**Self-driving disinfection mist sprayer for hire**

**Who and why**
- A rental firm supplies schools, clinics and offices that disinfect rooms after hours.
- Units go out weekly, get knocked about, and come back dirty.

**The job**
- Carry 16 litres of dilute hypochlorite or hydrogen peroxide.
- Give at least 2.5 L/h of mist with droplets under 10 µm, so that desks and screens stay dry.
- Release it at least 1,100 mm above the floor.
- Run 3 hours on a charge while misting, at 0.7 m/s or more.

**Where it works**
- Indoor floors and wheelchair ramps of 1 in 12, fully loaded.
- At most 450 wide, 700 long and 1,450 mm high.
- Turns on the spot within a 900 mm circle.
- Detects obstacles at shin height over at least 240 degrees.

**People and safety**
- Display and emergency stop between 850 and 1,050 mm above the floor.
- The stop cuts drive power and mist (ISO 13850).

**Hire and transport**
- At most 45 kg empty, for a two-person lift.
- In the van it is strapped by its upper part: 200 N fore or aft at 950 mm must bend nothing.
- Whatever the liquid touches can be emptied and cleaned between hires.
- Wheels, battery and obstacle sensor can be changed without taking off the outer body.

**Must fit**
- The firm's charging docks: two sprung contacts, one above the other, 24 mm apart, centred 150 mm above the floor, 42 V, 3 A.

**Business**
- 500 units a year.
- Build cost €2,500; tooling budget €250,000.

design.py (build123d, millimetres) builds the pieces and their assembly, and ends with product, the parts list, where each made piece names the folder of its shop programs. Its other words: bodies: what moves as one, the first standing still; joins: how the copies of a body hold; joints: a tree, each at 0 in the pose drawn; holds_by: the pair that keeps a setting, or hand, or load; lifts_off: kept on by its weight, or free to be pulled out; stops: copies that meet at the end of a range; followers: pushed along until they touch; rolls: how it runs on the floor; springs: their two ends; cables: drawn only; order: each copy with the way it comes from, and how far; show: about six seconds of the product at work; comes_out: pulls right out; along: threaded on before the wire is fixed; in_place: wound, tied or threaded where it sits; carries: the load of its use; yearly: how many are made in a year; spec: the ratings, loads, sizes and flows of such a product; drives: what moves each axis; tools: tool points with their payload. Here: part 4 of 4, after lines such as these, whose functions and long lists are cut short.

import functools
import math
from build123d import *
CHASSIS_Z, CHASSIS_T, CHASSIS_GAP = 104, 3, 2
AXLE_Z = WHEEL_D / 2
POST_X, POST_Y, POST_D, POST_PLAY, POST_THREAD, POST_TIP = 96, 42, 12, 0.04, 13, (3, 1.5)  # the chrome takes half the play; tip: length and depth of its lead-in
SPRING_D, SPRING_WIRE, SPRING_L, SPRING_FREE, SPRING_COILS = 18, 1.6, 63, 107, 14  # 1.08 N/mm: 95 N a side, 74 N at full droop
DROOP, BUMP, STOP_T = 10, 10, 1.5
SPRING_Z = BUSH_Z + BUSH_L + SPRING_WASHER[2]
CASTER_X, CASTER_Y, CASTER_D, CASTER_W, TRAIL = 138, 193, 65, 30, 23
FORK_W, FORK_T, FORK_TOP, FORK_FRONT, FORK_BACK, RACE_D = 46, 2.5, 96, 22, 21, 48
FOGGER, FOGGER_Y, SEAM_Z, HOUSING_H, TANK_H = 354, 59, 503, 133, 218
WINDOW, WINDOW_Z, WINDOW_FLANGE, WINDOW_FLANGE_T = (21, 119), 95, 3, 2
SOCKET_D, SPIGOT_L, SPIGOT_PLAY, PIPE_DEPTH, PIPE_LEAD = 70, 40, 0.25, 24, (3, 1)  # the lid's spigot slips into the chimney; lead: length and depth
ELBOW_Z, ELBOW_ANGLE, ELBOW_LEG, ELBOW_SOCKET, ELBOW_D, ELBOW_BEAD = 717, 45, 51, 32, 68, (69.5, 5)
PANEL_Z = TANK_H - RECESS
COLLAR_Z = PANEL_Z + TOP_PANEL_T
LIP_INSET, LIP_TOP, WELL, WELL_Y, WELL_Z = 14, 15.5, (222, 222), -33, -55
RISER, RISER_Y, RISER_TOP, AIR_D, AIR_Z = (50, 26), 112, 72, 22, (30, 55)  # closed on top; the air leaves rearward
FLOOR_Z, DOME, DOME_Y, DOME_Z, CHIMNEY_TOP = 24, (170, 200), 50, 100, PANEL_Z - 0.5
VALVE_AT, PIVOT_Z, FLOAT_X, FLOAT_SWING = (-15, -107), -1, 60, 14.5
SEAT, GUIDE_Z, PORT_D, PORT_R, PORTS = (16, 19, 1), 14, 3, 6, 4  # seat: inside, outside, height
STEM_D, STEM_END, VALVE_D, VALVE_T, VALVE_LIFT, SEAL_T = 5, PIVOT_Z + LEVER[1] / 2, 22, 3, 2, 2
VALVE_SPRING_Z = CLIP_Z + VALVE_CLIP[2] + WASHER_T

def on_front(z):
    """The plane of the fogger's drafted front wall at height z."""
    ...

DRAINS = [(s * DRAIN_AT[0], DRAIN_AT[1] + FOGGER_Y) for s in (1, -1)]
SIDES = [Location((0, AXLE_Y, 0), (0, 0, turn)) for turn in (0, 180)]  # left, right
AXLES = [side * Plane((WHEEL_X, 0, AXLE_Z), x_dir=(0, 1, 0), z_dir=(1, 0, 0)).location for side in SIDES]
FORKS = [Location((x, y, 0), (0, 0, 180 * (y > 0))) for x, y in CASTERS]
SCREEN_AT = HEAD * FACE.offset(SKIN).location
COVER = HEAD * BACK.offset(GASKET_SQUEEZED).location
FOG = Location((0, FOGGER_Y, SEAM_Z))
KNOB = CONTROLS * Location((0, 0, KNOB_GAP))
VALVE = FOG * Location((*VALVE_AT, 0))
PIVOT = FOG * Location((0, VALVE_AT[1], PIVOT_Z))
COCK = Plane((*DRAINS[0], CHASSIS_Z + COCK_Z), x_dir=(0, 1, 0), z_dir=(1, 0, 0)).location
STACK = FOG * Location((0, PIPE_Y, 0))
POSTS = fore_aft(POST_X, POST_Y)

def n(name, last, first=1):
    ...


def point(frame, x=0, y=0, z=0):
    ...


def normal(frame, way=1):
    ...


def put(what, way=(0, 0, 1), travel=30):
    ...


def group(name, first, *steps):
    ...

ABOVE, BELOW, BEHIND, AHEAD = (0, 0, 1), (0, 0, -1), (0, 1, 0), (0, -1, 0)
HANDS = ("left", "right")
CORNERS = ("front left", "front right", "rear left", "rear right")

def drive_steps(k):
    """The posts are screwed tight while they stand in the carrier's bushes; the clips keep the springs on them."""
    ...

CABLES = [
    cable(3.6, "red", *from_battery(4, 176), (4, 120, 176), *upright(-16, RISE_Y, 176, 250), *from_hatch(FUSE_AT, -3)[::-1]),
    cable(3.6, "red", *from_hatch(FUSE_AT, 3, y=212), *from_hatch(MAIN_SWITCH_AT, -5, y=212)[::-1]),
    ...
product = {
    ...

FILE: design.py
    "joints": [
        *[{"name": f"{hand} suspension", "type": "slide", "on": "frame", "moves": f"{hand} carrier", "at": point(side, POST_X, 0, AXLE_Z), "axis": [0, 0, 1], "range": [-DROOP, BUMP]} for hand, side in zip(HANDS, SIDES)],
        *[{"name": f"{hand} wheel", "type": "hinge", "on": f"{hand} carrier", "moves": f"{hand} wheel", "at": point(axle), "axis": [1, 0, 0]} for hand, axle in zip(HANDS, AXLES)],
        *[{"name": f"{corner} swivel", "type": "hinge", "on": "frame", "moves": f"{corner} fork", "at": point(p, 0, 0, FORK_TOP), "axis": [0, 0, 1]} for corner, p in zip(CORNERS, FORKS)],
        *[{"name": f"{corner} caster", "type": "hinge", "on": f"{corner} fork", "moves": f"{corner} caster", "at": point(p, 0, TRAIL, CASTER_D / 2), "axis": [1, 0, 0]} for corner, p in zip(CORNERS, FORKS)],
        {"name": "mist knob", "type": "hinge", "on": "frame", "moves": "knob", "at": point(KNOB), "axis": normal(KNOB, -1), "range": [0, 300], "holds_by": ["Potentiometer-1", "Potentiometer shaft-1"]},
        {"name": "tank lift", "type": "slide", "on": "frame", "moves": "tank", "at": point(FOG), "axis": [0, 0, 1], "range": [0, RISER_TOP + 3], "lifts_off": True, "comes_out": True},
        {"name": "lid lift", "type": "slide", "on": "tank", "moves": "lid", "at": point(STACK, 0, 0, PANEL_Z), "axis": [0, 0, 1], "range": [0, SPIGOT_L], "lifts_off": True, "comes_out": True},
        {"name": "float", "type": "hinge", "on": "frame", "moves": "float", "at": point(PIVOT), "axis": [0, -1, 0], "range": [0, FLOAT_SWING], "holds_by": "load"},
        {"name": "feed valve", "type": "slide", "on": "tank", "moves": "valve", "at": point(VALVE), "axis": [0, 0, 1], "range": [-VALVE_LIFT, 0]},
        {"name": "drain cock", "type": "hinge", "on": "frame", "moves": "cock", "at": point(COCK), "axis": [1, 0, 0], "holds_by": ["Drain cock-1", "Drain cock handle-1"]},
        {"name": "outlet", "type": "hinge", "on": "lid", "moves": "outlet", "at": point(STACK, 0, 0, COLLAR_Z), "axis": [0, 0, 1], "holds_by": ["Pipe seal-1", "Mist pipe-1"], "lifts_off": True},
    ],
    "stops": [
        *[stop for k, hand in enumerate(HANDS, 1) for stop in ({"joint": f"{hand} suspension", "at": -DROOP, "between": [f"Wheel carrier-{k}", f"Droop washer-{2 * k}"]},
                                                               {"joint": f"{hand} suspension", "at": BUMP, "between": [f"Shaft clamp-{k}", f"Bump buffer-{k}"]})],
        *[{"joint": "mist knob", "at": turn, "between": ["Potentiometer shaft-1", "Potentiometer-1"]} for turn in (0, 300)],
        {"joint": "tank lift", "at": 0, "between": ["Tank shell-1", "Fogger housing-1"]}, {"joint": "lid lift", "at": 0, "between": ["Top panel-1", "Tank shell-1"]},
        {"joint": "float", "at": 0, "between": ["Float-1", "Basin-1"]},
    ],
    "followers": [{"joint": "feed valve", "between": ["Valve stem-1", "Float lever-1"], "toward": -1}],
    "springs": [
        *[{"copy": f"Wheel spring-{2 * k + j + 1}", "from": ["frame", point(side, *p, SPRING_Z + SPRING_L)], "to": [f"{HANDS[k]} carrier", point(side, *p, SPRING_Z)]} for k, side in enumerate(SIDES) for j, p in enumerate(POSTS)],
        {"copy": "Valve spring-1", "from": ["tank", point(VALVE, 0, 0, GUIDE_Z)], "to": ["valve", point(VALVE, 0, 0, VALVE_SPRING_Z)]},
    ],
    "drives": [{"joint": f"{hand} wheel", "by": [f"Hub motor stator-{k}", f"Hub motor rotor-{k}"], "rated": 4, "peak": 12, "speed": 655, "brake": False} for k, hand in enumerate(HANDS, 1)],
    "tools": [{"on": "Tank floor-1", "at": point(FOG, 0, -80, FLOOR_Z), "payload_kg": 16}],
    "rolls": {"along": [0, -1, 0], "wheels": [*[[f"{hand} wheel", f"Tyre-{k}"] for k, hand in enumerate(HANDS, 1)], *[[f"{corner} caster", f"Caster wheel-{k}"] for k, corner in enumerate(CORNERS, 1)]]},
    "carries": [{"on": ["Tank floor-1"], "newtons": 160}],
    "cables": CABLES,
    "order": [
        {"put": ["Chassis-1"]}, put(n("Spring bridge", 2)), put(n("Bridge web", 4), ABOVE, 100), put("Battery strap-1", ABOVE, 90),
        put(n("Caster nut", 16) + n("Guard nut", 8) + n("Door nut", 4) + n("Motor grommet", 2)), put(n("Chassis standoff", 8) + n("Chassis nut", 6) + n("Bump buffer", 2), BELOW),
        put(n("Battery pad", 4, 3) + n("Post bush", 4), BELOW, 100),
        put(n("Tray pillar", 4) + n("Deck pillar", 4)), put(n("Pillar screw", 8), BELOW),
        *[put([f"Caster mount-{k}", f"Caster fork-{k}", f"Caster wheel-{k}"], BELOW) for k in (1, 2, 3, 4)], put(n("Caster screw, thread lock", 16), BELOW, 45),
        put(["Drain cock-1", "Drain cock handle-1"], BELOW), put("Overflow outlet-1", BELOW), put(n("Large panel nut", 7, 6)),
        put(["Motor driver-1", "Relay-1", "Bypass relay-1", "Power board-1", "Brake resistor-1"], ABOVE, 90), put(n("Driver screw, thread lock", 6) + n("Board screw", 4) + n("Resistor screw", 2) + n("Bypass screw", 2)),
        group("tray", "Electronics tray-1", put(n("Computer standoff", 4) + n("Tray nut", 2), BELOW), put(n("Slot grommet", 3)), put(["Navigation computer-1", "Computer heat sink-1"]), put(n("Computer screw", 4)),
              put(["Router-1", "Converter-1", "Mist converter-1", "Gyroscope-1"]), put(n("Unit screw", 8), BELOW), put("Lidar bracket-1"), put(n("Lidar bracket screw", 2))),
        put("@tray", ABOVE, 160), put(n("Pillar screw", 12, 9)),
        group("shell", "Base shell-1", put("Front shell-1", AHEAD), put(n("Shell nut", 4), AHEAD), put(n("Shell lug", 4), BELOW), put("Slot floor-1"), put("Slot wall-1"), put("Shelf-1", ABOVE, 40),
              put(["Left rail-1", "Right rail-1"]), put(n("Cross rail", 3)), put(n("Seam gasket", 2))),
        put("@shell", ABOVE, 250), put(n("Shell screw", 4), BELOW, 15),
        group("rear frame", "Frame foot-1", put(n("Frame leg", 2)), put("Crossbar-1", ABOVE, 50), put(n("Corner strap", 2), ABOVE, 50),
              put(["Corner cheek-1", "Corner cheek-4"], AHEAD), put(["Corner cheek-2", "Corner cheek-3"], BEHIND), put("Head saddle-1"), put(n("Frame lug", 2), AHEAD), put(n("Leg grommet", 2) + n("Leg plug", 2), AHEAD)),
        {"put": ["@rear frame"], "path": [[0, 0, 210], [0, -25, 0], [0, 0, 40]]}, put(n("Foot screw, thread lock", 4), BELOW, 15),
        # Lidar, depth camera, drive units, battery and service cover go on from outside the closed base, and come off the same way.
        put("Lidar-1", ABOVE, 120), put(n("Lidar screw", 4), BELOW, 130),
        group("depth camera", "Camera bracket-1", put(n("Bracket nut", 2)), put("Depth camera-1", AHEAD), put(n("Depth camera screw", 2), BEHIND)),
        {"put": ["@depth camera"], "path": [[0, 0, 1], [0, 60, 0], [0, 0, -80]]}, put(n("Bracket screw", 2), BELOW, 15),
        *drive_steps(1), *drive_steps(2),
        put("Battery-1", BELOW, 190), {"put": ["Battery belt-1"], "in_place": "tied"}, {"put": ["Battery plug-1"], "path": [[0, 8, 0], [0, 0, -40]]},
        group("door", "Battery door-1", put(n("Battery pad", 2))), put("@door", BELOW, 110), put(n("Door screw, thread lock", 4), BELOW),
        group("contacts", "Contact block-1", put(n("Charge contact", 2), BEHIND), put(n("Contact screw", 4), AHEAD)),
        group("service cover", "Service cover-1", put(n("Block nut", 2), AHEAD), put("@contacts", BEHIND), put(n("Block screw", 2), BEHIND),
              put(["Main switch-1", "Network socket-1", "Fuse holder-1", "Charge socket-1", "USB socket-1", "Dock receiver-1"], BEHIND, 40), put(n("Large panel nut", 3) + n("Small panel nut", 3), AHEAD, 40)),
        put("@service cover", BEHIND, 40), put(n("Service screw", 4), BEHIND),
        group("rear deck", "Rear deck-1", put("Fogger socket-1"), put([*n("SMA socket", 2), "Large panel nut-5"], BELOW), put(n("SMA nut", 2))),
        {"put": ["@rear deck"], "path": [[0, 0, 24], [0, -60, 0], [0, 0, 560]]},
        group("deck", "Deck-1", put(n("Deck nut", 4), BELOW), put(["Deck plug-1", *n("Deck grommet", 2)])), put("@deck"), put("Shelf lid-1"), put(n("Deck screw", 12) + n("Cross rail screw", 2) + n("Pillar screw", 16, 13)),
        put(["Drain pipe-1", "Overflow pipe-1"], ABOVE, 250), put(n("Antenna", 2)),
        group("screen", "Touch screen-1", put("Interface board-1", normal(SCREEN_AT, -1)), put(n("Interface screw", 4), normal(SCREEN_AT, -1))),
        group("camera", "Camera tube-1", put("Ceiling camera-1", ABOVE, 60), put(n("Camera screw", 2), BELOW), put("Camera window-1")),
        group("head cover", "Head cover-1", put("Emergency stop button-1", normal(COVER), 40), put(["Large panel nut-4", "Speaker-1"], normal(COVER, -1), 40), put(n("Speaker screw", 2), normal(COVER))),
        group("head back", "Head back-1", put(n("Back nut", 6), normal(COVER, -1))),
        group("head", "Head floor-1", put(n("Head nut", 4)), put("Head hood-1"), put("@head back", normal(COVER)), put("Head bezel-1", normal(SCREEN_AT)),
              put(["@camera"]), put(n("Tube screw", 2), BELOW, 120), {"put": ["Cable bush-1"], "path": [[0, 0, 40], [0, 120, 0]]},
              put("Power button-1", ABOVE, 40), {"put": ["Small panel nut-4"], "path": [[0, 0, -40], [20, 0, 0], [0, 120, 0]]},
              put("@screen", normal(SCREEN_AT), 40), put("Head gasket-1", normal(COVER)), put(n("Gasket stop washer", 6), normal(COVER)), put("@head cover", normal(COVER), 50), put(n("Cover screw", 6), normal(COVER))),
        put("@head"), put(n("Head screw, thread lock", 4), BELOW, 60),
        group("fogger housing", "Fogger housing-1", put("Control panel-1", normal(KNOB)), put(["Potentiometer-1", "Potentiometer shaft-1"], normal(KNOB, -1)), put("Potentiometer nut-1", normal(KNOB)),
              put("Mist knob-1", normal(KNOB)), put("Set screw-1", normal(KNOB * Rot(90, 0, 0)), 25),
              put(n("Fogger spacer", 4), ABOVE, 150), put(n("Housing washer", 8, 5), BELOW, 40), put(n("Spacer nut", 4), BELOW, 40)),
        put("@fogger housing", ABOVE, 180), put(n("Housing washer", 4), ABOVE, 180), put(n("Housing screw", 4), ABOVE, 180),
        *[group(f"atomiser {k}", f"Atomiser-{k}", put(f"Atomiser seal-{k}")) for k in range(1, 7)],
        group("basin", "Basin-1", put([*[f"@atomiser {k}" for k in range(1, 7)], "Blower-1", "Terminal block-1"], BELOW, 60), put(n("Atomiser screw", 12) + n("Blower screw", 4) + n("Terminal screw", 2), BELOW, 90),
              put(["Float seal-1", *n("Well grommet", 2)], ABOVE, 80), put("Float switch-1", ABOVE, 80), put("Float nut-1", BELOW)),
        put("@basin", ABOVE, 120), put(n("Basin sealing washer", 4)), put(n("Basin screw", 4)),
        group("float", "Float lever-1", put("Lever pin-1", AHEAD), put("Float-1", BELOW), put("Float screw-1")), put("@float", ABOVE, 80),
        group("valve", "Valve stem-1", put("Valve seal-1", BELOW, 40)),
        group("floor", "Tank floor-1", put("Tank seal-1", BELOW), put("@valve", ABOVE, 40), put("Valve spring-1", BELOW), put("Valve washer-1", BELOW), {"put": ["Valve clip-1"], "path": [[-8, 0, 0], [0, 0, -25]]}),
        group("tank", "Tank shell-1", put("Level window-1", normal(on_front(WINDOW_Z).location, -1), 20), put("@floor", BELOW, 220)),
        put("@tank", ABOVE, 80),
        group("lid", "Collar-1", put("Pipe seal-1"), put("Top panel-1", BELOW, 45)), put("@lid", ABOVE, 50),
        group("outlet", "Mist pipe-1", put("Outlet elbow-1", ABOVE, 40)), put("@outlet", ABOVE, 60),
    ],
    "show": [
        {"move": {"mist knob": 240, "outlet": 60}, "seconds": 1.2},
        {"move": {"rear left swivel": 180, "rear right swivel": -180}, "seconds": 0.8},
        {"move": {"roll": 500, "outlet": -60}, "seconds": 2},
        {"move": {"roll": 0, "outlet": 0, "front left swivel": 180, "front right swivel": -180, "rear left swivel": 0, "rear right swivel": 0}, "seconds": 2},
    ],
    "spec": {"grams": 35000, "size": [None, None, 1280], "volts": 37, "watts": 230, "run_hours": 3, "loads": [{"in": "Tank shell-1", "bar": 0.02}], "flows": [
        {"of": "water", "bar": 0.02, "in": point(VALVE, VALVE_D / 2 + 4, 0, FLOOR_Z + 2), "out": point(VALVE, PORT_R + 2, 0, GUIDE_Z - 3), "open": {"feed valve": 0}, "shut": {"feed valve": -VALVE_LIFT}, "bore": 2},
        {"of": "water", "bar": 0.04, "in": [*DRAINS[0], SEAM_Z + WELL_Z - 5], "out": [*DRAINS[0], CHASSIS_Z - 42], "open": {"drain cock": 90}, "shut": {"drain cock": 0}, "bore": 8},
        {"of": "air", "bar": 0.002, "in": point(FOG, 0, RISER_Y, 10), "out": point(STACK, 0, 0, ELBOW_Z), "bore": 20},
    ]},
}
